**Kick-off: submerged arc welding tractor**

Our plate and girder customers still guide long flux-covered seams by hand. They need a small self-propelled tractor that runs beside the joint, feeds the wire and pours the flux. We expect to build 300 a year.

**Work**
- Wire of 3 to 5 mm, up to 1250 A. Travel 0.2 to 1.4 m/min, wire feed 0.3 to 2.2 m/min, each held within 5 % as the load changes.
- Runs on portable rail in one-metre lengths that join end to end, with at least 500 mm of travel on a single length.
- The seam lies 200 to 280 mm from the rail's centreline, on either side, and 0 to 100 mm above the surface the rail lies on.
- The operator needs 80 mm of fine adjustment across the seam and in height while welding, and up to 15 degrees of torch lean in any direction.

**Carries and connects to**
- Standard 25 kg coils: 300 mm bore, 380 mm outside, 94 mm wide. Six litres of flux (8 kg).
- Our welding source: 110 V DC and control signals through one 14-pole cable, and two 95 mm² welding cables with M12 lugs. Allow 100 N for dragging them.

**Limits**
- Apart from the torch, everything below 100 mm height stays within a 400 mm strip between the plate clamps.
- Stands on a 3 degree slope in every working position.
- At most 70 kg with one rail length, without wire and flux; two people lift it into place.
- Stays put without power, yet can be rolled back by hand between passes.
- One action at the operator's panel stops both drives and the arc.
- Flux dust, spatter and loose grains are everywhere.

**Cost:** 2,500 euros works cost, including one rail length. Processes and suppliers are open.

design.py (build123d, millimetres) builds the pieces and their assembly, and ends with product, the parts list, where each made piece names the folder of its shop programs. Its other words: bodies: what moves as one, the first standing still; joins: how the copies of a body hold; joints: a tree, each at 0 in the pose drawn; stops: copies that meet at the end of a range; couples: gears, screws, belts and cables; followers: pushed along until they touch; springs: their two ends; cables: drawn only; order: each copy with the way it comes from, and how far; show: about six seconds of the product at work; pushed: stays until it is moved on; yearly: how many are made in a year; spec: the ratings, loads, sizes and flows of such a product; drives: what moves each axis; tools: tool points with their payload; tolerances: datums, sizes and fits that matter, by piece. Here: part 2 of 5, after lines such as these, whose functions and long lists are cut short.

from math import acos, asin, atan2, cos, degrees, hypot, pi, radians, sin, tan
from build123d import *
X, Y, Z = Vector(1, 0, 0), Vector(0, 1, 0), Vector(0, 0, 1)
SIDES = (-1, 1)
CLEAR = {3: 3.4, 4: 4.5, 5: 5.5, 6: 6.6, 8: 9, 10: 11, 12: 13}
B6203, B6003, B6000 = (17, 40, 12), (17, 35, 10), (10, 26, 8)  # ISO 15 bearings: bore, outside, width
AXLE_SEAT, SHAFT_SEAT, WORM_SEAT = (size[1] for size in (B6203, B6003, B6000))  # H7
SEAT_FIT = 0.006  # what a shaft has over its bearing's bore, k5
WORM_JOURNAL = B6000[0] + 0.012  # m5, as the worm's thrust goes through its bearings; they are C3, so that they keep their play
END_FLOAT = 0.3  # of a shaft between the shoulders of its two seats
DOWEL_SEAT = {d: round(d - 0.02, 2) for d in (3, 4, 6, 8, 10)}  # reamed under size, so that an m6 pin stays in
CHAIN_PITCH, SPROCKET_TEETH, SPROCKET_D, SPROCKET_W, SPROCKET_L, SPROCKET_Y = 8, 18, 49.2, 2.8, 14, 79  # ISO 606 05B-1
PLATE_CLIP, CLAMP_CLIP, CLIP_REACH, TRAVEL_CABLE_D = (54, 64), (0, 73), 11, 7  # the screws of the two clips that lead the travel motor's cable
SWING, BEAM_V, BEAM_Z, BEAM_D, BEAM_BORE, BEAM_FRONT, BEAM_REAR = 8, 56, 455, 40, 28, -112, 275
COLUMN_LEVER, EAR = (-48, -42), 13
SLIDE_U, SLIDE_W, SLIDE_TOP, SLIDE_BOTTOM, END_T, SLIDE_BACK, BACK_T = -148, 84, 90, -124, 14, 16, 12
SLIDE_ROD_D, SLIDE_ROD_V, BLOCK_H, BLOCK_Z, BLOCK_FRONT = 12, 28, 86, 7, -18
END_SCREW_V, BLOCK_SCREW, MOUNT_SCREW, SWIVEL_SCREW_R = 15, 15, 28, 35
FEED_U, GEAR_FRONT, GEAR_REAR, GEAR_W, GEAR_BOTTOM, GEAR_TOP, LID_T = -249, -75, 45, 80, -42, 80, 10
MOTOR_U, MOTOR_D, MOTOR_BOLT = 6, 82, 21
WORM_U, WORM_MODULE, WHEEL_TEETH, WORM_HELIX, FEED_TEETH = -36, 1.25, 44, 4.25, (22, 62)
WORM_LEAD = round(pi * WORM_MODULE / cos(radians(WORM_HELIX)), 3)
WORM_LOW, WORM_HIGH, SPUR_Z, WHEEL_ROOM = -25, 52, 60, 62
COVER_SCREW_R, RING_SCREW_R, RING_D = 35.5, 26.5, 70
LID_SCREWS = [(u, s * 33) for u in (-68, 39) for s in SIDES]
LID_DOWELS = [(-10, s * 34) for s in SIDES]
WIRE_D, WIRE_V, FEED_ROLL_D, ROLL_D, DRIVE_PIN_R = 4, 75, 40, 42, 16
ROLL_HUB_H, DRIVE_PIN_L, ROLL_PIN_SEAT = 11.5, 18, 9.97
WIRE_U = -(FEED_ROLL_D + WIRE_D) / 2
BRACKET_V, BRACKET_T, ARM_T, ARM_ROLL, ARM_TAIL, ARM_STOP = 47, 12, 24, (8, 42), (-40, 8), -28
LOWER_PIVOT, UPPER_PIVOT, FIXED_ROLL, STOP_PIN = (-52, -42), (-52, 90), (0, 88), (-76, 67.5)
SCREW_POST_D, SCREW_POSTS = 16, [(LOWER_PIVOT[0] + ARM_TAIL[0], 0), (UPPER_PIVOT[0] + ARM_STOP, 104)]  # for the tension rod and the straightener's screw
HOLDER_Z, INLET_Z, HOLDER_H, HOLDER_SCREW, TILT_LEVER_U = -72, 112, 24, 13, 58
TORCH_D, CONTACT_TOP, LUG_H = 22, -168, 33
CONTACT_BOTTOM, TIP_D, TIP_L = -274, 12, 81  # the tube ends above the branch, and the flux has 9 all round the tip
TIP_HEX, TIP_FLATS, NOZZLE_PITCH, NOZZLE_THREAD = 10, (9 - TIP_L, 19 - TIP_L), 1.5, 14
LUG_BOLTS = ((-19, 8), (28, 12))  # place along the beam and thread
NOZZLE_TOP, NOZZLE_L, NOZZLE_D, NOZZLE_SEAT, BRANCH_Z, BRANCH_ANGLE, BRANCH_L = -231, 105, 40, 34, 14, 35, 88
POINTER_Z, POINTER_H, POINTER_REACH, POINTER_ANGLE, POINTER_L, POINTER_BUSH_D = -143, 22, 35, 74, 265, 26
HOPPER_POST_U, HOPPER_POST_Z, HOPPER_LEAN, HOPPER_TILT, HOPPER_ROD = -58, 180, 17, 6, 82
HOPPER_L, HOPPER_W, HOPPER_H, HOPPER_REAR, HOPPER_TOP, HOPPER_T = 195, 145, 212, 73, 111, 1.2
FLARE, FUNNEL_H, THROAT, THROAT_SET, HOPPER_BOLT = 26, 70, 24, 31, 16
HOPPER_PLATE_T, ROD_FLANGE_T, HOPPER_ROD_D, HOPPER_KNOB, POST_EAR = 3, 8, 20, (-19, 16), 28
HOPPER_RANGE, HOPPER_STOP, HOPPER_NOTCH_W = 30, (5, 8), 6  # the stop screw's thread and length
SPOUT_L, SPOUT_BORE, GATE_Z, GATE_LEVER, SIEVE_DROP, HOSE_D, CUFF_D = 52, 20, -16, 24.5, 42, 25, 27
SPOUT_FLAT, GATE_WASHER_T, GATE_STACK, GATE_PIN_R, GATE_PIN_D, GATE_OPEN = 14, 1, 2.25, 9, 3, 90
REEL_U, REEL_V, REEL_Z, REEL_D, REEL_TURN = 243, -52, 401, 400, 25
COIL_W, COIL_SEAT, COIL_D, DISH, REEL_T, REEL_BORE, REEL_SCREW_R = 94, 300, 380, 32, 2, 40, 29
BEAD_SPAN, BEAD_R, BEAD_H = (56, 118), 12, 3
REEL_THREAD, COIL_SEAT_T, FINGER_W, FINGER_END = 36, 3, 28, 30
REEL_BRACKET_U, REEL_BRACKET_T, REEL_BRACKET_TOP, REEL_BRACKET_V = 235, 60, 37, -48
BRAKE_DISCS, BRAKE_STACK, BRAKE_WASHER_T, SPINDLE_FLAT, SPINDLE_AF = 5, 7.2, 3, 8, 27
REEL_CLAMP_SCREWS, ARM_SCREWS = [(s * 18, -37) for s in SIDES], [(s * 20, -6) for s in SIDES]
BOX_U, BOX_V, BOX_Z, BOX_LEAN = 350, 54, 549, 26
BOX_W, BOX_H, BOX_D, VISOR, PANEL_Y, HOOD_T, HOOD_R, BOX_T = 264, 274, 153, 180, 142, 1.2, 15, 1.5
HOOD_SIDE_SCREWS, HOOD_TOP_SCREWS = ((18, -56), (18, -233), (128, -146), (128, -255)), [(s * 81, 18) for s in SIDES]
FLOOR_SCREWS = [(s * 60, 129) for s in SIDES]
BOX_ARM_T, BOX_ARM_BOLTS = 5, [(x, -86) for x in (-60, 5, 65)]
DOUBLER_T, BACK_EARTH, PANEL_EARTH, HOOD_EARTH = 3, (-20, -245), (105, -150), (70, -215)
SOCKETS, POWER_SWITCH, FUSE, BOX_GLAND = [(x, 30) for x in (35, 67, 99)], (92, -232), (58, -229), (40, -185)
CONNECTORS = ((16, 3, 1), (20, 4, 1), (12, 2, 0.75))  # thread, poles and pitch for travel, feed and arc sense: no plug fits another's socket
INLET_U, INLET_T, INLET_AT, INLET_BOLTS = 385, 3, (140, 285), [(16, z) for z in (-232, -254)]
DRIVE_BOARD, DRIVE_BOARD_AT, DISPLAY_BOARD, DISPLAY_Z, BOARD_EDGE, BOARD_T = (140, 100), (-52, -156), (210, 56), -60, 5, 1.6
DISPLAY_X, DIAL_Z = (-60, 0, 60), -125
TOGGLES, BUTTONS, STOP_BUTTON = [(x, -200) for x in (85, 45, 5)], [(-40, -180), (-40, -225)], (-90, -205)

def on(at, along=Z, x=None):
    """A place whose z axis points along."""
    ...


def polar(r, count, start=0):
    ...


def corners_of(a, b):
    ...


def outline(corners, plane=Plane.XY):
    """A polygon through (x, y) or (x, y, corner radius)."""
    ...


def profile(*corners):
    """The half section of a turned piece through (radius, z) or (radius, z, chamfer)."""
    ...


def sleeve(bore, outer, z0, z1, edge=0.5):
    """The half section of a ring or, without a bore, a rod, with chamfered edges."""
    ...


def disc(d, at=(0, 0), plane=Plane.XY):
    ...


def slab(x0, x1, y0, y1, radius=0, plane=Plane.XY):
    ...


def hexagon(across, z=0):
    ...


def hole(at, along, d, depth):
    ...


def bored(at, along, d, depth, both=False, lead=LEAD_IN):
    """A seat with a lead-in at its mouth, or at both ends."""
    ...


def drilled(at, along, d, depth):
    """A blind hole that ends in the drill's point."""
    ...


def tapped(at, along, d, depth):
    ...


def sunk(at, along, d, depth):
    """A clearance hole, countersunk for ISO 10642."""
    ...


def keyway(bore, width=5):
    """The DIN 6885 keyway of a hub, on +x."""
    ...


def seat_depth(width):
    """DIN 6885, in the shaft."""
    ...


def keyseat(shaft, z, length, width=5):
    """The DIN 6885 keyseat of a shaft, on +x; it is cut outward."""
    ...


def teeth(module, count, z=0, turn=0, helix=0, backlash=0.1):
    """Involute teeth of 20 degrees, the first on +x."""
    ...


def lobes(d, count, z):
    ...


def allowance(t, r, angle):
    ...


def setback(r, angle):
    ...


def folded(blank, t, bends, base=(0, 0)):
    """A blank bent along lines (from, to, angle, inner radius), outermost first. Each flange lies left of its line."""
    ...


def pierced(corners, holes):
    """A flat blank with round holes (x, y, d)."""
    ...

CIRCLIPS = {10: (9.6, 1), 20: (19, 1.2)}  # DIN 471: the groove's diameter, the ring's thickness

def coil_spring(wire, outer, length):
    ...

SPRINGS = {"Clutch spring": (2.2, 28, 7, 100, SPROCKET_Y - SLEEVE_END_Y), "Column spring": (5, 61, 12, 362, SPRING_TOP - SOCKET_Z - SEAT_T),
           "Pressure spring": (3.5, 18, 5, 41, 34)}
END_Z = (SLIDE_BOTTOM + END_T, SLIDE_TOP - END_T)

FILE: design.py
def make_slide_rod():
    with BuildPart() as part:
        revolve(sleeve(0, SLIDE_ROD_D - 0.04, 0, END_Z[1] - END_Z[0] + 15.8, 0.6), Axis.Z)
    return part.part


def make_slide_block():
    """The nut goes in from below, so that the head's weight rests on it."""
    back = SLIDE_BACK - 1
    with BuildPart() as part:
        extrude(slab(BLOCK_FRONT, back, -SLIDE_W / 2 + 2, SLIDE_W / 2 - 2), BLOCK_H / 2, both=True)
        for s in SIDES:
            bored((0, s * SLIDE_ROD_V, -BLOCK_H / 2), Z, SLIDE_ROD_D, BLOCK_H)
        hole((0, 0, -BLOCK_H / 2), Z, 13, BLOCK_H)
        bored((0, 0, -BLOCK_H / 2), Z, 20, 20)
        bored((BLOCK_FRONT, 0, 0), X, 20, 4)
        for v, z in corners_of(BLOCK_SCREW, BLOCK_SCREW):
            hole((back, v, z), -X, CLEAR[6], 40)
            hole((back, v, z), -X, 11, 7)
        hole((BLOCK_FRONT, 0, 10 - BLOCK_H / 2), X, 5, 12)
    return part.part


MOUNT_L = SLIDE_U + BLOCK_FRONT - FEED_U - GEAR_REAR


def make_head_mount():
    with BuildPart() as part:
        extrude(slab(-38, 38, -38, 38, 10), 10)
        extrude(disc(56), MOUNT_L)
        extrude(disc(19.96), MOUNT_L + 3)
        for x, y in corners_of(MOUNT_SCREW, MOUNT_SCREW):
            hole((x, y, 0), Z, CLEAR[6], 10)
        for x, y in corners_of(BLOCK_SCREW, BLOCK_SCREW):
            tapped((x, y, MOUNT_L), -Z, 6, 17)
    return part.part


# ---------------------------------------------------------------- feed gearbox

def make_gearbox():
    """Filled with grease; lid and cover are bedded in liquid gasket."""
    side, z = GEAR_W / 2, GEAR_TOP
    with BuildPart() as part:
        extrude(slab(GEAR_FRONT, GEAR_REAR, -side, side, 3, Plane.XY.offset(GEAR_BOTTOM)), GEAR_TOP - GEAR_BOTTOM)
        # Rooms for the wheel, the worm and the spur pair, and their bearing seats
        bored((0, side, 0), -Y, WHEEL_ROOM, side + 14)
        bored((0, -14, 0), -Y, SHAFT_SEAT, B6003[2])
        hole((0, side, 0), -Y, 28, side + 26)
        hole((WORM_U, 0, GEAR_BOTTOM), Z, 22, GEAR_TOP - GEAR_BOTTOM)
        bored((WORM_U, 0, GEAR_BOTTOM), Z, WORM_SEAT, WORM_LOW - GEAR_BOTTOM)
        bored((WORM_U, 0, SPUR_Z), -Z, WORM_SEAT, SPUR_Z - WORM_HIGH + END_FLOAT)
        for u, d in ((WORM_U, 68), (MOTOR_U, 32)):
            hole((u, 0, SPUR_Z), Z, d, GEAR_TOP)
        for u, h in polar(COVER_SCREW_R, 4):
            tapped((u, side, h), -Y, 4, 11)
        for u, v in LID_SCREWS:
            tapped((u, v, z), -Z, 5, 12)
        for u, v in LID_DOWELS:
            drilled((u, v, z), -Z, DOWEL_SEAT[4], 9)
        for v, h in corners_of(MOUNT_SCREW, MOUNT_SCREW):
            tapped((GEAR_REAR, v, BLOCK_Z + h), -X, 6, 12)
    return part.part


def make_gearbox_lid():
    with BuildPart() as part:
        extrude(slab(GEAR_FRONT, GEAR_REAR, -GEAR_W / 2, GEAR_W / 2, 3), LID_T)
        bored((MOTOR_U, 0, LID_T), -Z, 40, LID_T)
        for u, v in corners_of(MOTOR_BOLT, MOTOR_BOLT):
            sunk((MOTOR_U + u, v, 0), Z, 5, LID_T)
        for s in SIDES:
            sunk((HOPPER_POST_U, s * 9, 0), Z, 6, LID_T)
        for points, d in ((LID_SCREWS, CLEAR[5]), (LID_DOWELS, 4)):
            for u, v in points:
                hole((u, v, 0), Z, d, LID_T)
    return part.part


def make_gearbox_cover():
    """Carries the front bearing and the lip seal; z = 0 on the gearbox."""
    spigot, seat = WHEEL_ROOM / 2 - 0.02, SHAFT_SEAT / 2
    with BuildPart() as part:
        revolve(profile((seat, -16, 0.5), (spigot, -16, 1), (spigot, 0), (42, 0, 0.5), (42, 5, 0.5), (19.97, 5), (19.97, 20, 0.5), (14, 20, 0.5), (14, 13), (12.5, 13), (12.5, END_FLOAT - 6), (seat, END_FLOAT - 6)), Axis.Z)
        for x, y in polar(COVER_SCREW_R, 4):
            sunk((x, y, 5), -Z, 4, 5)
        for x, y in polar(RING_SCREW_R, 4, 45):
            tapped((x, y, 5), -Z, 4, 10)
    return part.part


WORM_R = -WORM_U - WORM_MODULE * WHEEL_TEETH / 2 / cos(radians(WORM_HELIX))
WORM_TIP, WORM_ROOT, WORM_HALF = round(WORM_R + WORM_MODULE, 2), round(WORM_R - 1.25 * WORM_MODULE, 2), 12
WORM_GAP = 0.9  # width of the groove at its root, with backlash
WORM_SEATS, WORM_KEY = ((WORM_LOW - B6000[2] - 0.05, WORM_LOW + 0.05), (WORM_HIGH - 0.05, SPUR_Z + 16)), (SPUR_Z + 8, 12, 3)
WORM_LAND, WORM_LAND_Z = B6000[0] / 2 - 0.005, SPUR_Z - 0.2  # the gear's seat; the upper bearing slides over it to its own


def make_worm():
    """One start, right-handed, cut on its shaft."""
    ((clip_low, low), (high, clip_high)), r, groove = WORM_SEATS, WORM_JOURNAL / 2, CIRCLIPS[B6000[0]][0] / 2
    shaft = profile((0, clip_low - 3.5), (4.98, clip_low - 3.5, 0.4), (4.98, clip_low - 1.1), (groove, clip_low - 1.1), (groove, clip_low), (r, clip_low), (r, low), (6.5, low),
                    (6.5, -WORM_HALF), (WORM_TIP, -WORM_HALF), (WORM_TIP, WORM_HALF), (6.5, WORM_HALF), (6.5, high), (r, high),
                    (r, WORM_LAND_Z), (WORM_LAND, WORM_LAND_Z), (WORM_LAND, clip_high), (groove, clip_high), (groove, clip_high + 1.1), (4.98, clip_high + 1.1), (4.98, clip_high + 3.2, 0.4), (0, clip_high + 3.2))
    flank = WORM_GAP / 2 + (WORM_TIP + 0.3 - WORM_ROOT) * tan(radians(20))
    gap = profile((WORM_ROOT, -WORM_GAP / 2), (WORM_TIP + 0.3, -flank), (WORM_TIP + 0.3, flank), (WORM_ROOT, WORM_GAP / 2))
    turn = Solid.sweep(gap.face(), Edge.make_helix(WORM_LEAD, WORM_LEAD, WORM_R), is_frenet=True)
    with BuildPart() as part:
        revolve(shaft, Axis.Z)
        for k in range(-4, 4):
            add(Pos(0, 0, k * WORM_LEAD) * turn, mode=Mode.SUBTRACT)
        extrude(keyseat(B6000[0], *WORM_KEY), 3, mode=Mode.SUBTRACT)
    return part.part


def make_feed_gear():
    with BuildPart() as part:
        extrude(teeth(1, FEED_TEETH[1], 5), 10)
        revolve(sleeve(0, 15, 0, 6, 0.3), Axis.Z)
        revolve(sleeve(0, 20, 2, 16), Axis.Z)
        hole((0, 0, 0), Z, B6000[0], 16)
        extrude(keyway(B6000[0], 3), 16, mode=Mode.SUBTRACT)
    return part.part


def make_feed_pinion():
    with BuildPart() as part:
        extrude(teeth(1, FEED_TEETH[0]), 12)
        revolve(sleeve(0, 16, 1, 22), Axis.Z)
        hole((0, 0, 0), Z, 8, 22)
        hole((-8, 0, 17), X, 3, 16)
    return part.part


FEED_SEATS, FEED_KEYS = ((-24, 14), (24, 35)), ((B6003[0], 1, 20), (15, WIRE_V, 16))
SEAL_LAND, SEAL_END = B6003[0] - 0.08, WIRE_V - ROLL_HUB_H - 1.5  # the front bearing slides over it
ROLL_NUT_V = WIRE_V + ROLL_HUB_H + 4


def make_feed_shaft():
    r, ((rear, wheel), (collar, seat)), land, end = (B6003[0] + SEAT_FIT) / 2, FEED_SEATS, SEAL_LAND / 2, WIRE_V + ROLL_HUB_H - 0.5
    with BuildPart() as part:
        revolve(profile((0, rear), (r, rear, 0.8), (r, wheel), (11, wheel), (11, collar), (r, collar), (r, seat), (land, seat), (land, SEAL_END, 0.4), (7.49, SEAL_END), (7.49, end, 0.5),
                        (3.9, end), (3.9, end + 2.5), (5, end + 2.5), (5, end + 17.5, 1), (0, end + 17.5)), Axis.Z)
        for d, z, length in FEED_KEYS:
            extrude(keyseat(d, z, length), 5, mode=Mode.SUBTRACT)
    return part.part


def make_insulating_washer():
    with BuildPart() as part:
        extrude(disc(90), 2)
        hole((0, 0, 0), Z, 40.5, 2)
        for x, y in polar(RING_SCREW_R, 4, 45):
            hole((x, y, 0), Z, CLEAR[4], 2)
    return part.part


def make_insulating_ring():
    """The live roll bracket turns on it."""
    top = BRACKET_T + 3.2
    with BuildPart() as part:
        revolve(profile((20, 0, 0.5), (RING_D / 2 - 0.04, 0, 0.5), (RING_D / 2 - 0.04, BRACKET_T + 0.2), (39, BRACKET_T + 0.2), (39, top, 0.5), (20, top, 0.5)), Axis.Z)
        for x, y in polar(RING_SCREW_R, 4, 45):
            hole((x, y, 0), Z, CLEAR[4], top)
            hole((x, y, top), -Z, 8, 5)
    return part.part


# ---------------------------------------------------------------- roll bracket and torch

HOLDER_SCREWS = [(WIRE_U + s * HOLDER_SCREW, z + HOLDER_H / 2) for z in (HOLDER_Z, INLET_Z) for s in SIDES]
BRACKET_TOP, BRACKET_END = INLET_Z + HOLDER_H, TILT_LEVER_U + 7
BRACKET_OUTLINE = [(-87, HOLDER_Z, 8), (16, HOLDER_Z, 8), (16, -46, 10), (48, -30, 16), (48, -EAR, 2), (BRACKET_END, -EAR, 2), (BRACKET_END, EAR, 2), (48, EAR, 2), (48, 30, 16), (16, 46, 10),
                   (16, 108, 10), (0, BRACKET_TOP, 4), (-44, BRACKET_TOP, 4), (-93, 114, 10), (-106, 0, 30)]


def make_roll_bracket():
    """Lies in its own xy plane: x along the beam, y up. The slit clamps it on the insulating ring."""
    with BuildPart() as part:
        extrude(outline(BRACKET_OUTLINE), BRACKET_T)
        bored((0, 0, 0), Z, RING_D, BRACKET_T)
        extrude(slab(0, BRACKET_END, -1, 1), BRACKET_T, mode=Mode.SUBTRACT)
        for x, y in (LOWER_PIVOT, UPPER_PIVOT, FIXED_ROLL, STOP_PIN, *SCREW_POSTS):
            bored((x, y, 0), Z, DOWEL_SEAT[10], BRACKET_T)
        for x, y in HOLDER_SCREWS:
            sunk((x, y, BRACKET_T), -Z, 5, BRACKET_T)
        hole((TILT_LEVER_U, 0, BRACKET_T / 2), Y, CLEAR[6], EAR)
        hole((TILT_LEVER_U, 0, BRACKET_T / 2), -Y, 6, EAR)
    return part.part


ROLL_BORE, IDLER_BORE, GROOVE_R = 25, B6000[1] - 0.01, 2.5  # the idler's bore is M7
GROOVE_ROOT = FEED_ROLL_D / 2


def make_feed_roll():
    """Knurled and hardened: pressed on with 650 N, it pushes the wire with over 300 N."""
    with BuildPart() as part:
        revolve(sleeve(ROLL_BORE, FEED_ROLL_D, -6, 6, 0.4), Axis.Z)
        hole((-DRIVE_PIN_R, 0, -6), Z, 3.3, 12)
    return part.part


def make_idler_roll():
    """Its round groove leads wire of 3 to 5 mm."""
    with BuildPart() as part:
        revolve(sleeve(IDLER_BORE, ROLL_D, -B6000[2] / 2, B6000[2] / 2, 0.4), Axis.Z)
        Torus(GROOVE_ROOT + GROOVE_R, GROOVE_R, mode=Mode.SUBTRACT)
    return part.part


HUB_KEYWAY = (4, -2.5, 10.6, 2.5)  # deeper than DIN 6885 for the cutter's round corners


def make_roll_hub():
    """Two of them hold the feed roll off its shaft. The drive pin ends inside them, which leaves 12 of creepage to the washers."""
    with BuildPart() as part:
        revolve(profile((7.5, 0.2, 0.4), (12.48, 0.2, 0.4), (12.48, 6), (19.3, 6), (19.3, ROLL_HUB_H, 0.4), (7.5, ROLL_HUB_H, 0.4)), Axis.Z)
        x0, y0, x1, y1 = HUB_KEYWAY
        extrude(slab(x0, x1, y0, y1, 1.05), ROLL_HUB_H, mode=Mode.SUBTRACT)
        hole((-DRIVE_PIN_R, 0, 0), Z, 3, DRIVE_PIN_L / 2 + 0.3)
    return part.part


def make_roll_arm():
    """A bell crank, forked for its roll; the origin is its pivot."""
    (roll_u, roll_z), (tail_u, tail_z) = ARM_ROLL, ARM_TAIL
    with BuildPart() as part:
        extrude(outline([(10, -10, 9), (10, 14, 40), (roll_u + 10, roll_z + 10, 9), (roll_u - 12, roll_z + 10, 9), (-12, tail_z + 7, 7.5), (tail_u - 10, tail_z + 7, 3), (tail_u - 10, tail_z - 7, 3),
                         (-17, tail_z - 7, 7.5), (-9, -10, 7)]), ARM_T / 2, both=True)
        extrude(slab(-13, 30, roll_z - 23, 60), 5, both=True, mode=Mode.SUBTRACT)
        bored((0, 0, -ARM_T / 2), Z, 10, ARM_T, both=True)
        bored((*ARM_ROLL, ARM_T / 2), -Z, ROLL_PIN_SEAT, ARM_T)
        hole((tail_u, tail_z - 7, 0), Y, 10, 14)
    return part.part


def stud(collar, journal, d):
    """Pressed into the roll bracket; an E-clip holds what turns on it."""
    top = collar + journal
    with BuildPart() as part:
        revolve(profile((0, -BRACKET_T + 0.5), (5.01, -BRACKET_T + 0.5, 0.5), (5.01, 0), (7, 0), (7, collar), (d / 2, collar), (d / 2, top), (4, top), (4, top + 1.1), (d / 2, top + 1.1), (d / 2, top + 3.5, 0.4), (0, top + 3.5)), Axis.Z)
    return part.part


BRACKET_FACE = BRACKET_V + BRACKET_T


def make_pivot_stud():
    return stud(WIRE_V - ARM_T / 2 - BRACKET_FACE, ARM_T + 0.1, 9.96)


def make_roll_stud():
    return stud(WIRE_V - B6000[2] / 2 - BRACKET_FACE, B6000[2] + 0.05, 9.99)


def make_screw_post():
    """Pressed into the roll bracket, and tapped across in the plane of the wire."""
    r, cross = SCREW_POST_D / 2, WIRE_V - BRACKET_FACE
    with BuildPart() as part:
        revolve(profile((0, -BRACKET_T + 0.5), (5.01, -BRACKET_T + 0.5, 0.5), (5.01, 0), (r, 0), (r, cross + 10, 0.5), (0, cross + 10)), Axis.Z)
        hole((0, -r, cross), Y, 8, 2 * r)
    return part.part


def make_pressure_spring():
    return coil_spring(*SPRINGS["Pressure spring"][:2], SPRINGS["Pressure spring"][4])


def make_pressure_knob():
    """Knurled for the hand."""
    with BuildPart() as part:
        revolve(profile((4, 0, 0.5), (13, 0, 1), (13, 46, 1.5), (5, 46), (5, 20), (4, 20)), Axis.Z)
    return part.part


def make_tube_holder():
    back = BRACKET_FACE - WIRE_V
    with BuildPart() as part:
        extrude(outline([(-18.5, back), (18.5, back), (18.5, 15, 12), (-18.5, 15, 12)]), HOLDER_H)
        hole((0, 0, 0), Z, 16, HOLDER_H)
        for s in SIDES:
            tapped((s * HOLDER_SCREW, back, HOLDER_H / 2), Y, 5, 10)
    return part.part


def make_inlet_bush():
    with BuildPart() as part:
        revolve(profile((3, -20), (8, -20, 1.3), (8, -4), (6.5, -4), (6.5, 0), (11, 0, 0.5), (11, 8, 1), (3, 8, 2)), Axis.Z)
    return part.part


def make_guide_tube():
    r, top = TORCH_D / 2, HOLDER_Z - CONTACT_TOP
    with BuildPart() as part:
        revolve(profile((3, -16), (8, -16, 1.3), (8, -4), (6.5, -4), (6.5, 0), (r, 0, 0.5), (r, top, 0.5), (6.5, top), (6.5, top + 4), (8, top + 4), (8, top + HOLDER_H, 1.3), (3, top + HOLDER_H, 1.5)), Axis.Z)
    return part.part


def make_contact_tube():
    top = CONTACT_TOP - CONTACT_BOTTOM
    with BuildPart() as part:
        revolve(sleeve(0, TORCH_D - 0.04, 0, top), Axis.Z)
        hole((0, 0, 0), Z, 8, top)
        tapped((0, 0, 0), Z, 16, 19)
        tapped((0, 0, top), -Z, 16, 19)
    return part.part


def make_contact_tip():
    """For 4 mm wire; a socket spanner reaches its hexagon through the flux cup."""
    (low, high), r = TIP_FLATS, TIP_D / 2
    with BuildPart() as part:
        revolve(profile((2.15, -TIP_L), (3.5, -TIP_L), (TIP_HEX / 2 - 0.1, low), (r, low), (r, -7), (10, -3), (10, 0, 0.5), (6.5, 0), (6.5, 4), (8, 4), (8, 15, 1.3), (2.15, 15, 1.8)), Axis.Z)
        with BuildSketch(Plane.XY.offset(low)):
            Circle(TIP_D)
            RegularPolygon(TIP_HEX / 2, 6, major_radius=False, mode=Mode.SUBTRACT)
        extrude(amount=high - low, mode=Mode.SUBTRACT)
    return part.part


def make_current_clamp():
    """The M12 bolt closes its slit, and is 12 longer for the welding cables' two lugs."""
    with BuildPart() as part:
        extrude(slab(-27, 42, -16, 16, 2), LUG_H / 2, both=True)
        bored((0, 0, LUG_H / 2), -Z, TORCH_D, LUG_H)
        extrude(slab(0, 42, -1, 1), LUG_H / 2, both=True, mode=Mode.SUBTRACT)
        for u, d in LUG_BOLTS:
            hole((u, -16, 0), Y, CLEAR[d], 32)
    return part.part


def make_torch_insulator():
    """The nozzle screws on; a set screw holds both on the contact tube, at the height that the flux is to have."""
    bore, seat, low, top = TORCH_D / 2 + 0.03, NOZZLE_SEAT / 2, 1 - NOZZLE_THREAD, CONTACT_TOP - LUG_H - NOZZLE_TOP
    with BuildPart() as part:
        revolve(profile((bore, low, 0.5), (seat, low, 1.2), (seat, -3), (seat - 1.2, -3), (seat - 1.2, 0), (19.5, 0), (19.5, 14, 1), (15, 14), (15, top, 0.5), (bore, top, 0.5)), Axis.Z)
        hole((0, 0, 7), -X, 4, 20)
    return part.part


BRANCH = on((0, 0, BRANCH_Z), Z.rotate(Axis.X, BRANCH_ANGLE))


def nozzle_skin(stock=0):
    branch = Solid.revolve(profile((0, 8), (9, 8), (18, 34), (18, BRANCH_L - 0.5), (14, BRANCH_L), (14, BRANCH_L + 18), (0, BRANCH_L + 18.5)).face(), 360, Axis.Z)
    with BuildPart() as part:
        extrude(disc(NOZZLE_D, plane=Plane.XY.offset(-stock)), NOZZLE_L + 2 * stock)
        add(BRANCH * branch)
        fillet([e for e in part.edges() if e.geom_type not in (GeomType.LINE, GeomType.CIRCLE)], 2.5)
    return part.part


def nozzle_passage(prints=0):
    with BuildPart() as part:
        extrude(disc(30, plane=Plane.XY.offset(-prints)), NOZZLE_L + 2 * prints)
        extrude(disc(20, plane=Plane(BRANCH).offset(6)), BRANCH_L + 13 + prints)
        fillet([e for e in part.edges() if e.geom_type not in (GeomType.LINE, GeomType.CIRCLE)], 2.5)
    return part.part


def make_flux_nozzle():
    skin, passage = nozzle_skin(), nozzle_passage()
    with BuildPart() as part:
        add(skin)
        add(passage, mode=Mode.SUBTRACT)
        hole((0, 0, 0), Z, NOZZLE_SEAT, 9)
        hole((0, 0, NOZZLE_L), -Z, NOZZLE_SEAT, NOZZLE_THREAD)
        hole((0, 0, NOZZLE_L), -Z, NOZZLE_SEAT - NOZZLE_PITCH, NOZZLE_THREAD + 4)
    return part.part


def make_flux_cup():
    """Its spigot is knurled, so that it stays in the hot nozzle."""
    seat = NOZZLE_SEAT / 2 + 0.04
    with BuildPart() as part:
        revolve(profile((12.5, -23), (14, -23), (17.5, -9), (17.5, 0), (seat, 0), (seat, 8, 0.5), (15, 8), (15, -9)), Axis.Z)
    return part.part


def make_flux_sleeve():
    """Stretched over the nozzle's spigot; the hose slides in it."""
    with BuildPart() as part:
        revolve(sleeve(HOSE_D + 1, 35, 0, 72, 0), Axis.Z)
    return part.part


def make_pointer_bush():
    """Keeps the pointer from being live."""
    with BuildPart() as part:
        revolve(sleeve(TORCH_D - 0.08, POINTER_BUSH_D - 0.06, -2, POINTER_H + 2, 0.4), Axis.Z)
    return part.part


def make_pointer_clamp():
    with BuildPart() as part:
        extrude(outline([(-21, -18, 17), (12, -18, 12), (POINTER_REACH + 10, -10, 8), (POINTER_REACH + 10, 10, 8), (12, 18, 12), (-21, 18, 17)]), POINTER_H)
        bored((0, 0, POINTER_H), -Z, POINTER_BUSH_D, POINTER_H)
        hole((POINTER_REACH, 0, 0), Z, 6.1, POINTER_H)
        hole((0, 0, POINTER_H / 2), -X, 6, 21)
        hole((POINTER_REACH, 0, POINTER_H / 2), X, 5, 10)
    return part.part


def make_pointer():
    """Let down, it reaches the work with 30 of wire standing out of the tip."""
    with BuildPart() as part:
        revolve(profile((0, 0), (0.5, 0), (3, 16), (3, POINTER_L, 0.5), (0, POINTER_L)), Axis.Z)
    return part.part


# ---------------------------------------------------------------- hopper

POST_FOOT = on(Vector(0, 0, GEAR_TOP + LID_T - HOPPER_POST_Z).rotate(Axis.X, -HOPPER_LEAN), Z.rotate(Axis.X, -HOPPER_LEAN))
HOPPER_NOTCH = (HOPPER_ROD - HOPPER_T, round((HOPPER_KNOB[1] - HOPPER_STOP[1]) * cos(radians(HOPPER_RANGE)) - 0.42 * HOPPER_STOP[0] * sin(radians(HOPPER_RANGE)), 2))  # along the rod, and its floor


def make_hopper_post():
    """The knob draws its slit head shut on the hopper's rod, which lies along y."""
    knob, top = HOPPER_KNOB
    foot = [(POST_FOOT * Pos(0, s * 17, 0)).position for s in SIDES]
    with BuildPart() as part:
        extrude(outline([*[(p.Y, p.Z) for p in foot], (17, -18, 8), (17, top, 3), (-17, top, 3), (-17, -18, 10)], Plane.YZ), 14, both=True)
        extrude(slab(-17, 17, -16, top, 3, Plane.YZ), -POST_EAR)
        bored((0, -17, 0), Y, HOPPER_ROD_D, 34)
        extrude(slab(-POST_EAR, 0, -17, 17), 1, both=True, mode=Mode.SUBTRACT)
        hole((knob, 0, 0), Z, CLEAR[8], top)
        hole((knob, 0, 0), -Z, 8, 16)
        hole((0, 0, 0), Z, HOPPER_STOP[0], top)
        for s in SIDES:
            tapped((POST_FOOT * Pos(0, s * 9, 0)).position, Plane(POST_FOOT).z_dir, 6, 13)
    return part.part


def make_hopper_rod():
    """A screw in the post stands in its notch: it ends the swivel, and keeps the rod in while the knob is slack."""
    r, (notch, floor) = HOPPER_ROD_D / 2 - 0.02, HOPPER_NOTCH
    with BuildPart() as part:
        revolve(profile((0, 0), (30, 0, 0.5), (30, ROD_FLANGE_T, 0.5), (r, ROD_FLANGE_T), (r, HOPPER_ROD + 30, 1), (0, HOPPER_ROD + 30)), Axis.Z)
        extrude(slab(floor, r + 1, -r, r, plane=Plane.XY.offset(notch)), HOPPER_NOTCH_W / 2, both=True, mode=Mode.SUBTRACT)
        for x, y in corners_of(HOPPER_BOLT, HOPPER_BOLT):
            hole(Vector(x, y).rotate(Axis.Z, HOPPER_TILT), Z, 5, ROD_FLANGE_T)
    return part.part


def make_hopper_plate():
    """Spreads the rod's load over the thin wall."""
    with BuildPart() as part:
        extrude(pierced([(x, y, 8) for x, y in ((-55, -65), (55, -65), (55, 30), (-55, 30))], [(x, y, CLEAR[5]) for x, y in corners_of(HOPPER_BOLT, HOPPER_BOLT)]), HOPPER_PLATE_T)
    return part.part


def hopper_wall(left, right, throat, inward, holes=()):
    """Blank and bends of a wall: x along it, y up from its lower corner, z outward. The funnel runs inward to the throat."""
    t, r, slope = HOPPER_T, HOPPER_T, degrees(atan2(inward, FUNNEL_H))
    top, bottom = HOPPER_H - setback(r + t, 45), setback(r, slope)
    lip, funnel = top + allowance(t, r, 45), bottom - allowance(t, r, slope)
    rim, slant = lip + hypot(FLARE, FLARE) - setback(r + t, 45), hypot(inward, FUNNEL_H)
    reach = slant - t * tan(radians(slope))  # its outer edge stands on the spout

    def side(x, s, low):
        relief = x + (low - x) * bottom / slant - s * 0.6  # where the bends of two walls meet
        return [(x + (low - x) * reach / slant, funnel + bottom - reach), (relief, funnel), (relief, bottom), (x, bottom + 1.5), (x, lip), (x + s * FLARE, rim)]

    a, b = side(left, -1, throat - THROAT / 2), side(right, 1, throat + THROAT / 2)
    bends = [((left, (top + lip) / 2), (right, (top + lip) / 2), 45, r), ((b[1][0], (bottom + funnel) / 2), (a[1][0], (bottom + funnel) / 2), -slope, r)]
    return pierced(b + a[::-1], holes), t, bends, (0, HOPPER_H / 2)


SIDE_IN = (HOPPER_W - THROAT) / 2
ROD_ROOT = (HOPPER_REAR, HOPPER_H - HOPPER_TOP)  # from the rear lower corner
HOPPER_WALLS = {
    "Hopper inner wall": lambda: hopper_wall(-HOPPER_L / 2, HOPPER_L / 2, THROAT_SET - HOPPER_L / 2, SIDE_IN, [(ROD_ROOT[0] - HOPPER_L / 2 + x, ROD_ROOT[1] + y, CLEAR[5]) for x, y in corners_of(HOPPER_BOLT, HOPPER_BOLT)]),
    "Hopper outer wall": lambda: hopper_wall(-HOPPER_L / 2, HOPPER_L / 2, HOPPER_L / 2 - THROAT_SET, SIDE_IN),
    "Hopper front wall": lambda: hopper_wall(-HOPPER_W / 2, HOPPER_W / 2, 0, HOPPER_L - THROAT_SET - THROAT / 2),
    "Hopper rear wall": lambda: hopper_wall(-HOPPER_W / 2, HOPPER_W / 2, 0, THROAT_SET - THROAT / 2)}


def sheet_part(blank, t, bends, base=(0, 0)):
    sheet = folded(blank, t, bends, base)
    with BuildPart() as part:
        add(sheet)
    return part.part


def make_hopper_inner_wall():
    return sheet_part(*HOPPER_WALLS["Hopper inner wall"]())


def make_hopper_outer_wall():
    return sheet_part(*HOPPER_WALLS["Hopper outer wall"]())


def make_hopper_front_wall():
    return sheet_part(*HOPPER_WALLS["Hopper front wall"]())


def make_hopper_rear_wall():
    return sheet_part(*HOPPER_WALLS["Hopper rear wall"]())


def sieve_blank():
    """A pierced tray whose two wings lie on the hopper's flare; its slots pass nothing thicker than a third of the gap round the tip."""
    t = r = 1
    half, w = HOPPER_L / 2 - 0.5, HOPPER_W / 2 - 1
    first = half - t - r + allowance(t, r, 90) / 2
    second = first + allowance(t, r, 90) / 2 + SIEVE_DROP - 0.5 - t - r - setback(r, 45) + allowance(t, r, 45) / 2
    end = second + 16
    with BuildSketch() as blank:
        RectangleRounded(2 * end, 2 * w, 2)
        with GridLocations(30, 8, 6, 16):
            SlotOverall(26, 3, mode=Mode.SUBTRACT)
    return blank.sketch, t, [((s * x, s * w), (s * x, -s * w), angle, r) for s in SIDES for x, angle in ((second, -45), (first, 90))]


def make_sieve():
    return sheet_part(*sieve_blank())


def make_flux_spout():
    """The hose's clip sits behind the bead at its end."""
    r = SPOUT_BORE / 2
    with BuildPart() as part:
        revolve(profile((r, -SPOUT_L, 0.4), (12, -SPOUT_L, 0.8), (12, 4 - SPOUT_L), (11.5, 4 - SPOUT_L), (11.5, -30), (15, -30), (15, -3), (21, -3), (21, 0), (r, 0)), Axis.Z)
        for s in SIDES:
            extrude(slab(s * SPOUT_FLAT, s * 16, -8, 8, plane=Plane.XY.offset(-30)), 22, mode=Mode.SUBTRACT)
        hole((-15, 0, GATE_Z), X, 6, 30)
        hole((0, 0, GATE_Z - GATE_PIN_R), X, DOWEL_SEAT[GATE_PIN_D], 15)
    return part.part


GATE_HEAD = SPOUT_FLAT + GATE_WASHER_T
GATE_FLAT, GATE_FLAT_L = round(GATE_PIN_R * cos(radians(GATE_OPEN / 2)) - GATE_PIN_D / 2, 2), 5
GATE_THREAD = (-GATE_HEAD - 10, -GATE_HEAD - 1.2)


def make_gate_spindle():
    """Shut with its lever across the spout, open with the lever along it. Disc springs draw its head on a fibre washer, and the head's flat stops on a pin both ways."""
    end, journal = GATE_THREAD[0], 0.2 - GATE_HEAD
    with BuildPart() as part:
        revolve(profile((0, end), (2.5, end, 0.5), (2.5, journal), (2.97, journal, 0.3), (2.97, GATE_HEAD), (9, GATE_HEAD), (9, 30, 1), (0, 30)), Axis.Z)
        extrude(slab(-3, -1.5, -3, 3), SPOUT_BORE / 2, both=True, mode=Mode.SUBTRACT)
        extrude(slab(GATE_FLAT, 10, -10, 10, plane=Plane.XY.offset(GATE_HEAD).rotated((0, 0, 180 - GATE_OPEN / 2))), GATE_FLAT_L, mode=Mode.SUBTRACT)
        hole((-3, 0, 0), X, 3, 6)
        hole((0, -9, GATE_LEVER), Y, DOWEL_SEAT[4], 18)
    return part.part


def make_gate_disc():
    with BuildPart() as part:
        extrude(disc(SPOUT_BORE - 0.8), 1)
        hole((0, 0, 0), Z, CLEAR[3], 1)
    return part.part


def make_hose_cuff():
    """The end of the flux hose, stretched over the spout."""
    with BuildPart() as part:
        revolve(sleeve(CUFF_D - 4.6, CUFF_D, 0, 28, 0), Axis.Z)
    return part.part


# ---------------------------------------------------------------- reel

def make_reel_bracket():
    """Clamps on the beam, and carries the spindle and the box's arm."""
    top, near, spindle, half = REEL_BRACKET_TOP, REEL_BRACKET_V, REEL_Z - BEAM_Z, REEL_BRACKET_T / 2
    with BuildPart() as part:
        extrude(outline([(near, top, 2), (15, top), (30, 8, 20), (30, -20, 20), (-14, spindle - 18, 10), (near, spindle - 18, 2)], Plane.YZ), half, both=True)
        bored((-half, 0, 0), X, BEAM_D, 2 * half, both=True)
        extrude(slab(-half, half, near, 0), 1, both=True, mode=Mode.SUBTRACT)
        for u, v in REEL_CLAMP_SCREWS:
            hole((u, v, 0), Z, CLEAR[8], top)
            tapped((u, v, 0), -Z, 8, 21)
        for u, v in ARM_SCREWS:
            hole((u, v, top), -Z, 8, top - 10)
        tapped((REEL_U - REEL_BRACKET_U, near, spindle), Y, 16, 24)
    return part.part


HUB_HALF, HUB_REAR, HUB_FRONT = COIL_W / 2 - DISH, -28, 33
PILOT_END, REEL_NUT_L = HUB_HALF + 3.5, HUB_FRONT - HUB_HALF - REEL_T
SPINDLE_ROOT = REEL_V - BEAM_V - REEL_BRACKET_V
BRAKE_Z = HUB_FRONT + 2 + BRAKE_WASHER_T
JOURNAL_END, SPINDLE_END = BRAKE_Z - 0.5, BRAKE_Z + 23


def make_reel_spindle():
    """z = 0 in the middle of the reel. Two flats take a spanner, a third keeps the brake washer from turning."""
    root, end = SPINDLE_ROOT, JOURNAL_END
    with BuildPart() as part:
        revolve(profile((0, root - 20), (8, root - 20, 1.3), (8, root - 4), (6.5, root - 4), (6.5, root), (15, root, 0.5), (15, HUB_REAR - 2, 0.5), (9.95, HUB_REAR - 2), (9.95, end, 0.5),
                        (6, end), (6, SPINDLE_END, 1.2), (0, SPINDLE_END)), Axis.Z)
        for s in SIDES:
            extrude(slab(s * SPINDLE_AF / 2, s * 16, -16, 16, plane=Plane.XY.offset(root + 8)), 14, mode=Mode.SUBTRACT)
        extrude(slab(SPINDLE_FLAT, 16, -16, 16, plane=Plane.XY.offset(HUB_FRONT)), end - HUB_FRONT, mode=Mode.SUBTRACT)
    return part.part


def make_brake_washer():
    """Keyed by its flat, so that the reel can't undo the brake's nut."""
    with BuildPart() as part:
        with BuildSketch():
            Circle(15)
            Circle(10.15, mode=Mode.SUBTRACT)
            with Locations((SPINDLE_FLAT + 0.2, 0)):
                Rectangle(3, 14, align=(Align.MIN, Align.CENTER))
        extrude(amount=BRAKE_WASHER_T)
    return part.part


def make_reel_hub():
    """Insulates the coil from the spindle; each flange sits on a plain pilot."""
    r, crest, rear = REEL_BORE / 2, REEL_THREAD / 2, COIL_SEAT_T - HUB_HALF
    with BuildPart() as part:
        revolve(profile((10.05, HUB_REAR, 0.5), (r, HUB_REAR, 0.5), (r, rear), (38, rear, 0.5), (38, HUB_HALF, 0.5), (r, HUB_HALF), (r, PILOT_END, 1), (crest - 1.5, PILOT_END), (crest - 1.5, PILOT_END + 3),
                        (crest, PILOT_END + 3), (crest, HUB_FRONT, 1.3), (10.05, HUB_FRONT, 0.5)), Axis.Z)
        for x, y in polar(REEL_SCREW_R, 4, 45):
            tapped((x, y, rear), Z, 6, 17)
        tapped((-REEL_SCREW_R, 0, HUB_HALF), -Z, 6, 16)
    return part.part


def make_reel_nut():
    """Knurled for the hand."""
    with BuildPart() as part:
        revolve(profile((REEL_BORE / 2 + 0.5, 0), (25, 0, 1), (25, REEL_NUT_L, 1), (REEL_THREAD / 2, REEL_NUT_L, 1), (REEL_THREAD / 2, 2), (REEL_BORE / 2 + 0.5, 2)), Axis.Z)
    return part.part


def reel_line(offset=0):
    """The face of a flange that looks at the coil, or the face offset from it, as (radius, z, bend radius)."""
    line = [(0, -DISH), (COIL_SEAT / 2 - 14, -DISH), (COIL_SEAT / 2, 0), (REEL_D / 2 - 9, 0), (REEL_D / 2, 6)]
    ways = [(Vector(b) - Vector(a)).normalized() for a, b in zip(line, line[1:])]
    points = []
    for at, come, go, side in zip(line, ways[:1] + ways, ways + ways[-1:], (0, -1, 1, -1, 0)):
        p = Vector(at) + Z.cross(come + go) * (offset / (1 + come.dot(go)))
        points.append((p.X, p.Y, 6.75 + side * (offset - REEL_T / 2)) if side else (p.X, p.Y))
    return points[:-1] + [(REEL_D / 2, 6 + offset / ways[-1].X)]


def reel_openings():
    """Four windows between the spokes, and a slot for a tie wire at the end of each spoke."""
    window = [(24, 0, 80), (131.5, -107.5, 18), (168, -39, 150), (168, 39, 150), (131.5, 107.5, 18)]
    slot = [(178, -8, 2.5), (184, -8, 2.5), (184, 8, 2.5), (178, 8, 2.5)]
    turn = lambda shape, a: [(*tuple(Vector(x, y).rotate(Axis.Z, a))[:2], r) for x, y, r in shape]
    return [turn(shape, a + 90 * k) for shape, a in ((window, 45), (slot, 0)) for k in range(4)]


REEL_HOLES = [(0, 0, REEL_BORE + 0.3)] + [(x, y, CLEAR[6]) for x, y in polar(REEL_SCREW_R, 8)]


def reel_beads(offset=0):
    """The stiffening bead along each spoke, as the punch that raises the face of reel_line(offset)."""
    r, (near, far) = BEAD_R + offset, BEAD_SPAN
    with BuildPart() as part:
        with BuildSketch(Plane.XZ), Locations(((near + far) / 2, BEAD_H - BEAD_R - DISH)):
            SlotCenterToCenter(far - near, 2 * r)
            Rectangle(2 * far, 2 * r, align=(Align.CENTER, Align.MAX), mode=Mode.SUBTRACT)
        revolve(axis=Axis((0, 0, BEAD_H - BEAD_R - DISH), X))
        split(bisect_by=Plane.XY.offset(-DISH - 1 + offset))
    return [part.part.rotate(Axis.Z, 90 * k) for k in range(4)]


def make_reel_flange():
    outer, inner = reel_beads(REEL_T), reel_beads()
    with BuildPart() as part:
        revolve(outline(reel_line() + reel_line(REEL_T)[::-1], Plane.XZ), Axis.Z)
        add(outer)
        add(inner, mode=Mode.SUBTRACT)
        for opening in reel_openings():
            extrude(outline(opening), 2 * DISH, both=True, mode=Mode.SUBTRACT)
        for x, y, d in REEL_HOLES:
            hole((x, y, 0), -Z, d, 2 * DISH)
    return part.part

def coil_seat_blank():
    """A cross behind the spokes; its four fingers carry the coil while the outer flange is off."""
    t = r = COIL_SEAT_T
    w, zone = FINGER_W / 2, allowance(t, r, 90)
    line = COIL_SEAT / 2 - 1 - t - r + zone / 2
    tip = line + zone / 2 + FINGER_END + HUB_HALF - t - r
    turn = lambda x, y, k: tuple(Vector(x, y).rotate(Axis.Z, 90 * k))[:2]
    corners = [(*turn(x, y, k), radius) for k in range(4) for x, y, radius in ((tip, -w, 8), (tip, w, 8), (w, w, 45))]
    return pierced(corners, REEL_HOLES[:1] + REEL_HOLES[2::2]), t, [(turn(line, w, k), turn(line, -w, k), 90, r) for k in range(4)], (60, 0)


def make_coil_seat():
    return sheet_part(*coil_seat_blank())


# ---------------------------------------------------------------- control box

PILOT = 3.3  # for ST4.2 tapping screws
BOX_BEND = allowance(BOX_T, BOX_T, 90)
BOX_FLAT = BOX_W / 2 - HOOD_T - 2 * BOX_T


def board_posts(size, at):
    return [(at[0] + x, at[1] + y) for x, y in corners_of(size[0] / 2 - BOARD_EDGE, size[1] / 2 - BOARD_EDGE)]


def past(edge, depth):
    """Where a point that stands depth above a tray's underside lies in its blank, beyond the bend at edge."""
    return edge + BOX_BEND + depth - 2 * BOX_T


def tray(bottom, floor, holes):
    """A blank that fits inside the hood, with flanges all round. y runs down from the hood's top."""
    x, top, lip, mid = BOX_FLAT, HOOD_T + 2 * BOX_T, 28, BOX_BEND / 2
    side = [(x - 20, top - past(0, lip), 2), (x - 20, top), (x, top, 12), (x, top + 20), (past(x, lip), top + 20, 2), (past(x, lip), bottom - 3, 2), (x - 3, bottom - 3), (x - 3, past(bottom, floor), 2)]
    bends = [((x - 20, top - mid), (20 - x, top - mid), 90, BOX_T), ((3 - x, bottom + mid), (x - 3, bottom + mid), 90, BOX_T),
             ((x + mid, bottom - 3), (x + mid, top + 20), 90, BOX_T), ((-x - mid, top + 20), (-x - mid, bottom - 3), 90, BOX_T)]
    return pierced(side + [(-a, *rest) for a, *rest in side[::-1]], holes), BOX_T, bends, (0, 100)


def box_back_blank():
    edge = BOX_H - 2 * BOX_T
    plate = [(*POWER_SWITCH, 12.2), (*FUSE, 12.2), (*BOX_GLAND, 16.2), *[(*p, CLEAR[6]) for p in BOX_ARM_BOLTS], *[(*p, CLEAR[5]) for p in INLET_BOLTS], *[(*p, 4.2) for p in board_posts(DRIVE_BOARD, DRIVE_BOARD_AT)],
             (*BACK_EARTH, 4)]
    holes = [(x, -z, d) for x, z, d in plate] + [(s * past(BOX_FLAT, y), -z, PILOT) for s in SIDES for y, z in HOOD_SIDE_SCREWS[:2]]
    holes += [(x, HOOD_T + 2 * BOX_T - past(0, y), PILOT) for x, y in HOOD_TOP_SCREWS]
    holes += [(x, past(edge, y), d + 0.2) for (x, y), (d, *_) in zip(SOCKETS, CONNECTORS)] + [(x, past(edge, y), 4.6) for x, y in FLOOR_SCREWS]
    return tray(edge, PANEL_Y, holes)


def make_box_back():
    return sheet_part(*box_back_blank())


def make_box_doubler():
    """Inside the box, under the arm's nuts; it carries a push on the panel out to the sides."""
    with BuildPart() as part:
        extrude(pierced([(x, y, 5) for x, y in ((-125, 30), (125, 30), (125, 102), (-125, 102))], [(x, -z, CLEAR[6]) for x, z in BOX_ARM_BOLTS]), DOUBLER_T)
    return part.part


def box_panel_blank():
    """Seen from inside the box, so x is reversed."""
    edge = BOX_H - 3 * BOX_T
    face = [*[(x, DIAL_Z, 10.2) for x in DISPLAY_X], *[(*p, 12.2) for p in TOGGLES], *[(*p, 22.3) for p in (*BUTTONS, STOP_BUTTON)], *[(*p, 4.2) for p in board_posts(DISPLAY_BOARD, (0, DISPLAY_Z))],
            (*PANEL_EARTH, 4)]
    holes = [(-x, -z, d) for x, z, d in face] + [(s * past(BOX_FLAT, PANEL_Y - y), -z, PILOT) for s in SIDES for y, z in HOOD_SIDE_SCREWS[2:]]
    plain, *rest = tray(edge, 24, holes + [(x, past(edge, PANEL_Y - y), PILOT) for x, y in FLOOR_SCREWS])
    with BuildSketch() as blank:
        add(plain)
        with Locations([(x, -DISPLAY_Z) for x in DISPLAY_X]):
            RectangleRounded(44, 20, 2, mode=Mode.SUBTRACT)
    return blank.sketch, *rest


def make_box_panel():
    return sheet_part(*box_panel_blank())


def hood_blank():
    zone, top = allowance(HOOD_T, HOOD_R, 90), BOX_W / 2 - HOOD_R - HOOD_T
    down = lambda depth: top + zone + depth - HOOD_R - HOOD_T
    side = [(down(BOX_H), 0, 2), (down(BOX_H), BOX_D, 4), (down(160), BOX_D, 10), (down(140), VISOR, 10)]
    holes = [(s * down(-z), y, 4.6) for s in SIDES for y, z in HOOD_SIDE_SCREWS] + [(x, y, 4.6) for x, y in HOOD_TOP_SCREWS] + [(-down(-HOOD_EARTH[1]), HOOD_EARTH[0], 4)]
    line = top + zone / 2
    return pierced(side + [(-x, *rest) for x, *rest in side[::-1]], holes), HOOD_T, [((line, VISOR), (line, 0), -90, HOOD_R), ((-line, 0), (-line, VISOR), -90, HOOD_R)], (0, 90)


def make_box_hood():
    return sheet_part(*hood_blank())


BOX_ARM_Z = BEAM_Z + REEL_BRACKET_TOP
BOX_ARM_DROP = (BOX_Z - BOX_ARM_Z - BOX_ARM_T) / cos(radians(BOX_LEAN))
BOX_ARM_V = BOX_V + BOX_ARM_DROP * sin(radians(BOX_LEAN))


def box_arm_blank():
    """The origin lies under its corner on the box's back."""
    t, r, angle = BOX_ARM_T, 6, 90 - BOX_LEAN
    back, zone = setback(r + t, angle), allowance(t, r, angle)
    front, rear, down = -158, 78, lambda depth: zone + depth - 2 * back
    holes = [(REEL_BRACKET_U + u - BOX_U, BEAM_V + v - BOX_ARM_V, CLEAR[8]) for u, v in ARM_SCREWS] + [(x, down(-z - BOX_ARM_DROP), CLEAR[6]) for x, z in BOX_ARM_BOLTS]
    return pierced([(front, -44, 4), (rear, -44, 4), (rear, down(40), 4), (front, down(40), 4)], holes), t, [((front, zone / 2 - back), (rear, zone / 2 - back), -angle, r)], (0, -30)


def make_box_arm():
    return sheet_part(*box_arm_blank())


def inlet_bracket_blank():
    """Holds the control cable's socket: x across the beam, y down, both from the socket."""
    t = r = INLET_T
    zone, (v, z) = allowance(t, r, 90), INLET_AT
    down, out = Vector(sin(radians(BOX_LEAN)), cos(radians(BOX_LEAN))), Vector(cos(radians(BOX_LEAN)), -sin(radians(BOX_LEAN)))
    at = lambda depth, off: tuple(Vector(BOX_V - v, z - BOX_Z) + down * depth + out * (off - t - r))[:2]
    lip, near, top = zone + 28, -28, -68
    corners = [(near - zone - 42, top, 3), (near + 4, top), at(220, 0), (*at(220, lip), 3), (*at(266, lip), 3), at(266, 0), (29, 30, 5), (near - zone - 42, 30, 3)]
    holes = [(0, 0, 36.3)] + [(*at(-depth, zone + INLET_U + t - BOX_U - x - t - r), CLEAR[5]) for x, depth in INLET_BOLTS]
    return pierced(corners, holes), t, [(at(266, zone / 2), at(220, zone / 2), 90, r), ((near - zone / 2, top), (near - zone / 2, 30), 90, r)], (-20, -30)


def make_inlet_bracket():
    return sheet_part(*inlet_bracket_blank())


def make_display_window():
    with BuildPart() as part:
        extrude(slab(-88, 88, -15, 15, 2), 2)
    return part.part


def board(size):
    with BuildPart() as part:
        extrude(slab(-size[0] / 2, size[0] / 2, -size[1] / 2, size[1] / 2), BOARD_T)
        for x, y in board_posts(size, (0, 0)):
            hole((x, y, 0), Z, 3.2, BOARD_T)
    return part.part


def make_drive_board():
    return board(DRIVE_BOARD)


def make_display_board():
    return board(DISPLAY_BOARD)


# ---------------------------------------------------------------- bought parts

def turned(*corners):
    with BuildPart() as part:
        revolve(profile(*corners), Axis.Z)
    return part.part


def ring(bore, outer, length, edge=0):
    with BuildPart() as part:
        revolve(sleeve(bore, outer, 0, length, edge), Axis.Z)
    return part.part


KEY_AF = {3: 2.5, 4: 3, 5: 4, 6: 5, 8: 6, 10: 8, 12: 10}
NUT_AF = {4: 7, 5: 8, 6: 10, 8: 13, 10: 16, 12: 18}


def screw(d, length, head, top, key):
    with BuildPart() as part:
        revolve(profile((0, -length), (d / 2, -length, 0.08 * d), *head, (0, top)), Axis.Z)
        extrude(hexagon(key, top), -0.4 * d, mode=Mode.SUBTRACT)
    return part.part


def cap_screw(d, length):
    r = {3: 5.5, 4: 7, 5: 8.5, 6: 10, 8: 13, 12: 18}[d] / 2
    return screw(d, length, [(d / 2, 0), (r, 0), (r, d, 0.1 * d)], d, KEY_AF[d])


def button_screw(d, length):
    r = {3: 5.7, 4: 7.6, 5: 9.5, 6: 10.5}[d] / 2
    return screw(d, length, [(d / 2, 0), (r, 0), (r, 0.12 * d), (0.8 * r, 0.36 * d), (0.45 * r, 0.55 * d)], 0.55 * d, 0.6 * d)


def sunk_screw(d, length):
    return screw(d, length, [(d / 2, -0.62 * d), (1.12 * d, 0)], 0, 0.6 * d)


def set_screw(d, length):
    return screw(d, length, [(d / 2, 0)], 0, d / 2)


def tapping_screw():
    return screw(4.2, 9.5, [(2.1, 0), (4, 0), (4, 2), (2.6, 3.4)], 3.4, 2.5)


def hex_bolt(d, length):
    with BuildPart() as part:
        revolve(sleeve(0, d, -length, 1, 0.08 * d), Axis.Z)
        extrude(hexagon(NUT_AF[d]), {6: 4, 8: 5.3, 12: 7.5}[d])
    return part.part


def nut(d, height, across=None):
    with BuildPart() as part:
        extrude(hexagon(across or NUT_AF[d]), height)
        hole((0, 0, 0), Z, d, height)
    return part.part


def lock_nut(d):
    height, across = {5: 4.7, 10: 8.4, 12: 10.8}[d], NUT_AF[d]
    top = height + 0.3 * d
    with BuildPart() as part:
        extrude(hexagon(across), height)
        revolve(profile((0, height), (0.47 * across, height), (0.4 * across, top), (0, top)), Axis.Z)
        hole((0, 0, 0), Z, d, top)
    return part.part


def threaded_rod(d, length):
    return turned((0, -length), (d / 2, -length, 0.6), (d / 2, 0), (0, 0))


def dowel(d, length):
    return ring(0, d, length, 0.1 * d)


def spring_pin(d, length):
    """ISO 8752, as it sits in its hole."""
    return ring(0.6 * d, d + 0.04, length, 0.06 * d)


def key(length, width=5, height=None):
    """It lies in a keyseat on +x of a shaft along z, with its underside at x = 0."""
    with BuildPart() as part:
        extrude(keyseat(2 * seat_depth(width), 0, length, width), height or width)
    return part.part


def bearing(size):
    """Inner and outer ring."""
    bore, outer, width = size
    split = bore + 0.32 * (outer - bore)
    return ring(bore, split, width, 0.3), ring(split + 0.4, outer, width, 0.3)


def e_clip():
    with BuildPart() as part:
        revolve(sleeve(8, 16, 0, 1, 0), Axis.Z)
        extrude(slab(0, 9, -3.3, 3.3), 1, mode=Mode.SUBTRACT)
    return part.part


def circlip(d):
    (groove, t), band, lug = CIRCLIPS[d], 1 + 0.08 * d, 2.6 + 0.07 * d
    with BuildPart() as part:
        revolve(sleeve(groove, groove + 2 * band, 0, t, 0), Axis.Z)
        extrude(slab(groove / 2, groove / 2 + lug, -3.4, 3.4, 1.2), t)
        extrude(slab(0, d, -0.5, 0.5), t, mode=Mode.SUBTRACT)
        for s in SIDES:
            hole(((groove + lug) / 2, s * 2, 0), Z, 1.5, t)
    return part.part


def cable_clip():
    """Its screw goes through the origin, and the cable lies along x."""
    r = TRAVEL_CABLE_D / 2
    with BuildPart() as part:
        extrude(slab(-6, 6, -5, CLIP_REACH), 1.6)
        extrude(disc(2 * r + 1.6, (CLIP_REACH, r + 0.8), Plane.YZ), 6, both=True)
        hole((-6, CLIP_REACH, r + 0.8), X, 2 * r, 12)
        hole((0, 0, 0), Z, CLEAR[4], 1.6)
    return part.part


def ring_terminal():
    with BuildPart() as part:
        extrude(slab(-4, 15, -4, 4, 3.5), 0.8)
        hole((0, 0, 0), Z, 4.3, 0.8)
    return part.part


def lobed_knob(d, hub, height, grip, count, bore=0, depth=0, pin=None, stud=None):
    with BuildPart() as part:
        extrude(lobes(d, count, height - grip), grip - 2)
        revolve(profile((0, 0), (hub / 2, 0), (hub / 2, height - grip + 1), (0.38 * d, height - grip + 1), (0.38 * d, height, 1.5), (0, height)), Axis.Z)
        if bore:
            hole((0, 0, 0), Z, bore, depth)
        if pin:
            hole((-hub / 2, 0, pin[1]), X, pin[0], hub)
        if stud:
            extrude(disc(stud[0]), -stud[1])
    return part.part


def clamp_lever(d, length):
    hub, reach = 1.8 * d + 1, 8 * d
    with BuildPart() as part:
        revolve(profile((0, -length), (d / 2, -length, 0.5), (d / 2, 0), (hub / 2 - 1, 0), (hub / 2, 0.8 * d), (hub / 2, 3 * d, 1.5), (0, 3 * d)), Axis.Z)
        extrude(outline([(0, 1.7 * d), (reach, 4.2 * d, 1), (reach, 4.9 * d, 1), (0, 2.8 * d)], Plane.XZ), 0.5 * d, both=True)
    return part.part


def ball_knob():
    with BuildPart() as part:
        with Locations((0, 0, 9)):
            Sphere(11)
        split(bisect_by=Plane.XY)
        hole((0, 0, 0), Z, 8, 12)
    return part.part


def eye_bolt():
    with BuildPart() as part:
        revolve(profile((0, -20.5), (6, -20.5, 1), (6, 0), (15, 0), (15, 4), (9, 10), (0, 10)), Axis.Z)
        with Locations(on((0, 0, 27), Y)):
            Torus(20, 5.5)
    return part.part


CHAIN_R = CHAIN_PITCH / 2 / sin(pi / SPROCKET_TEETH)
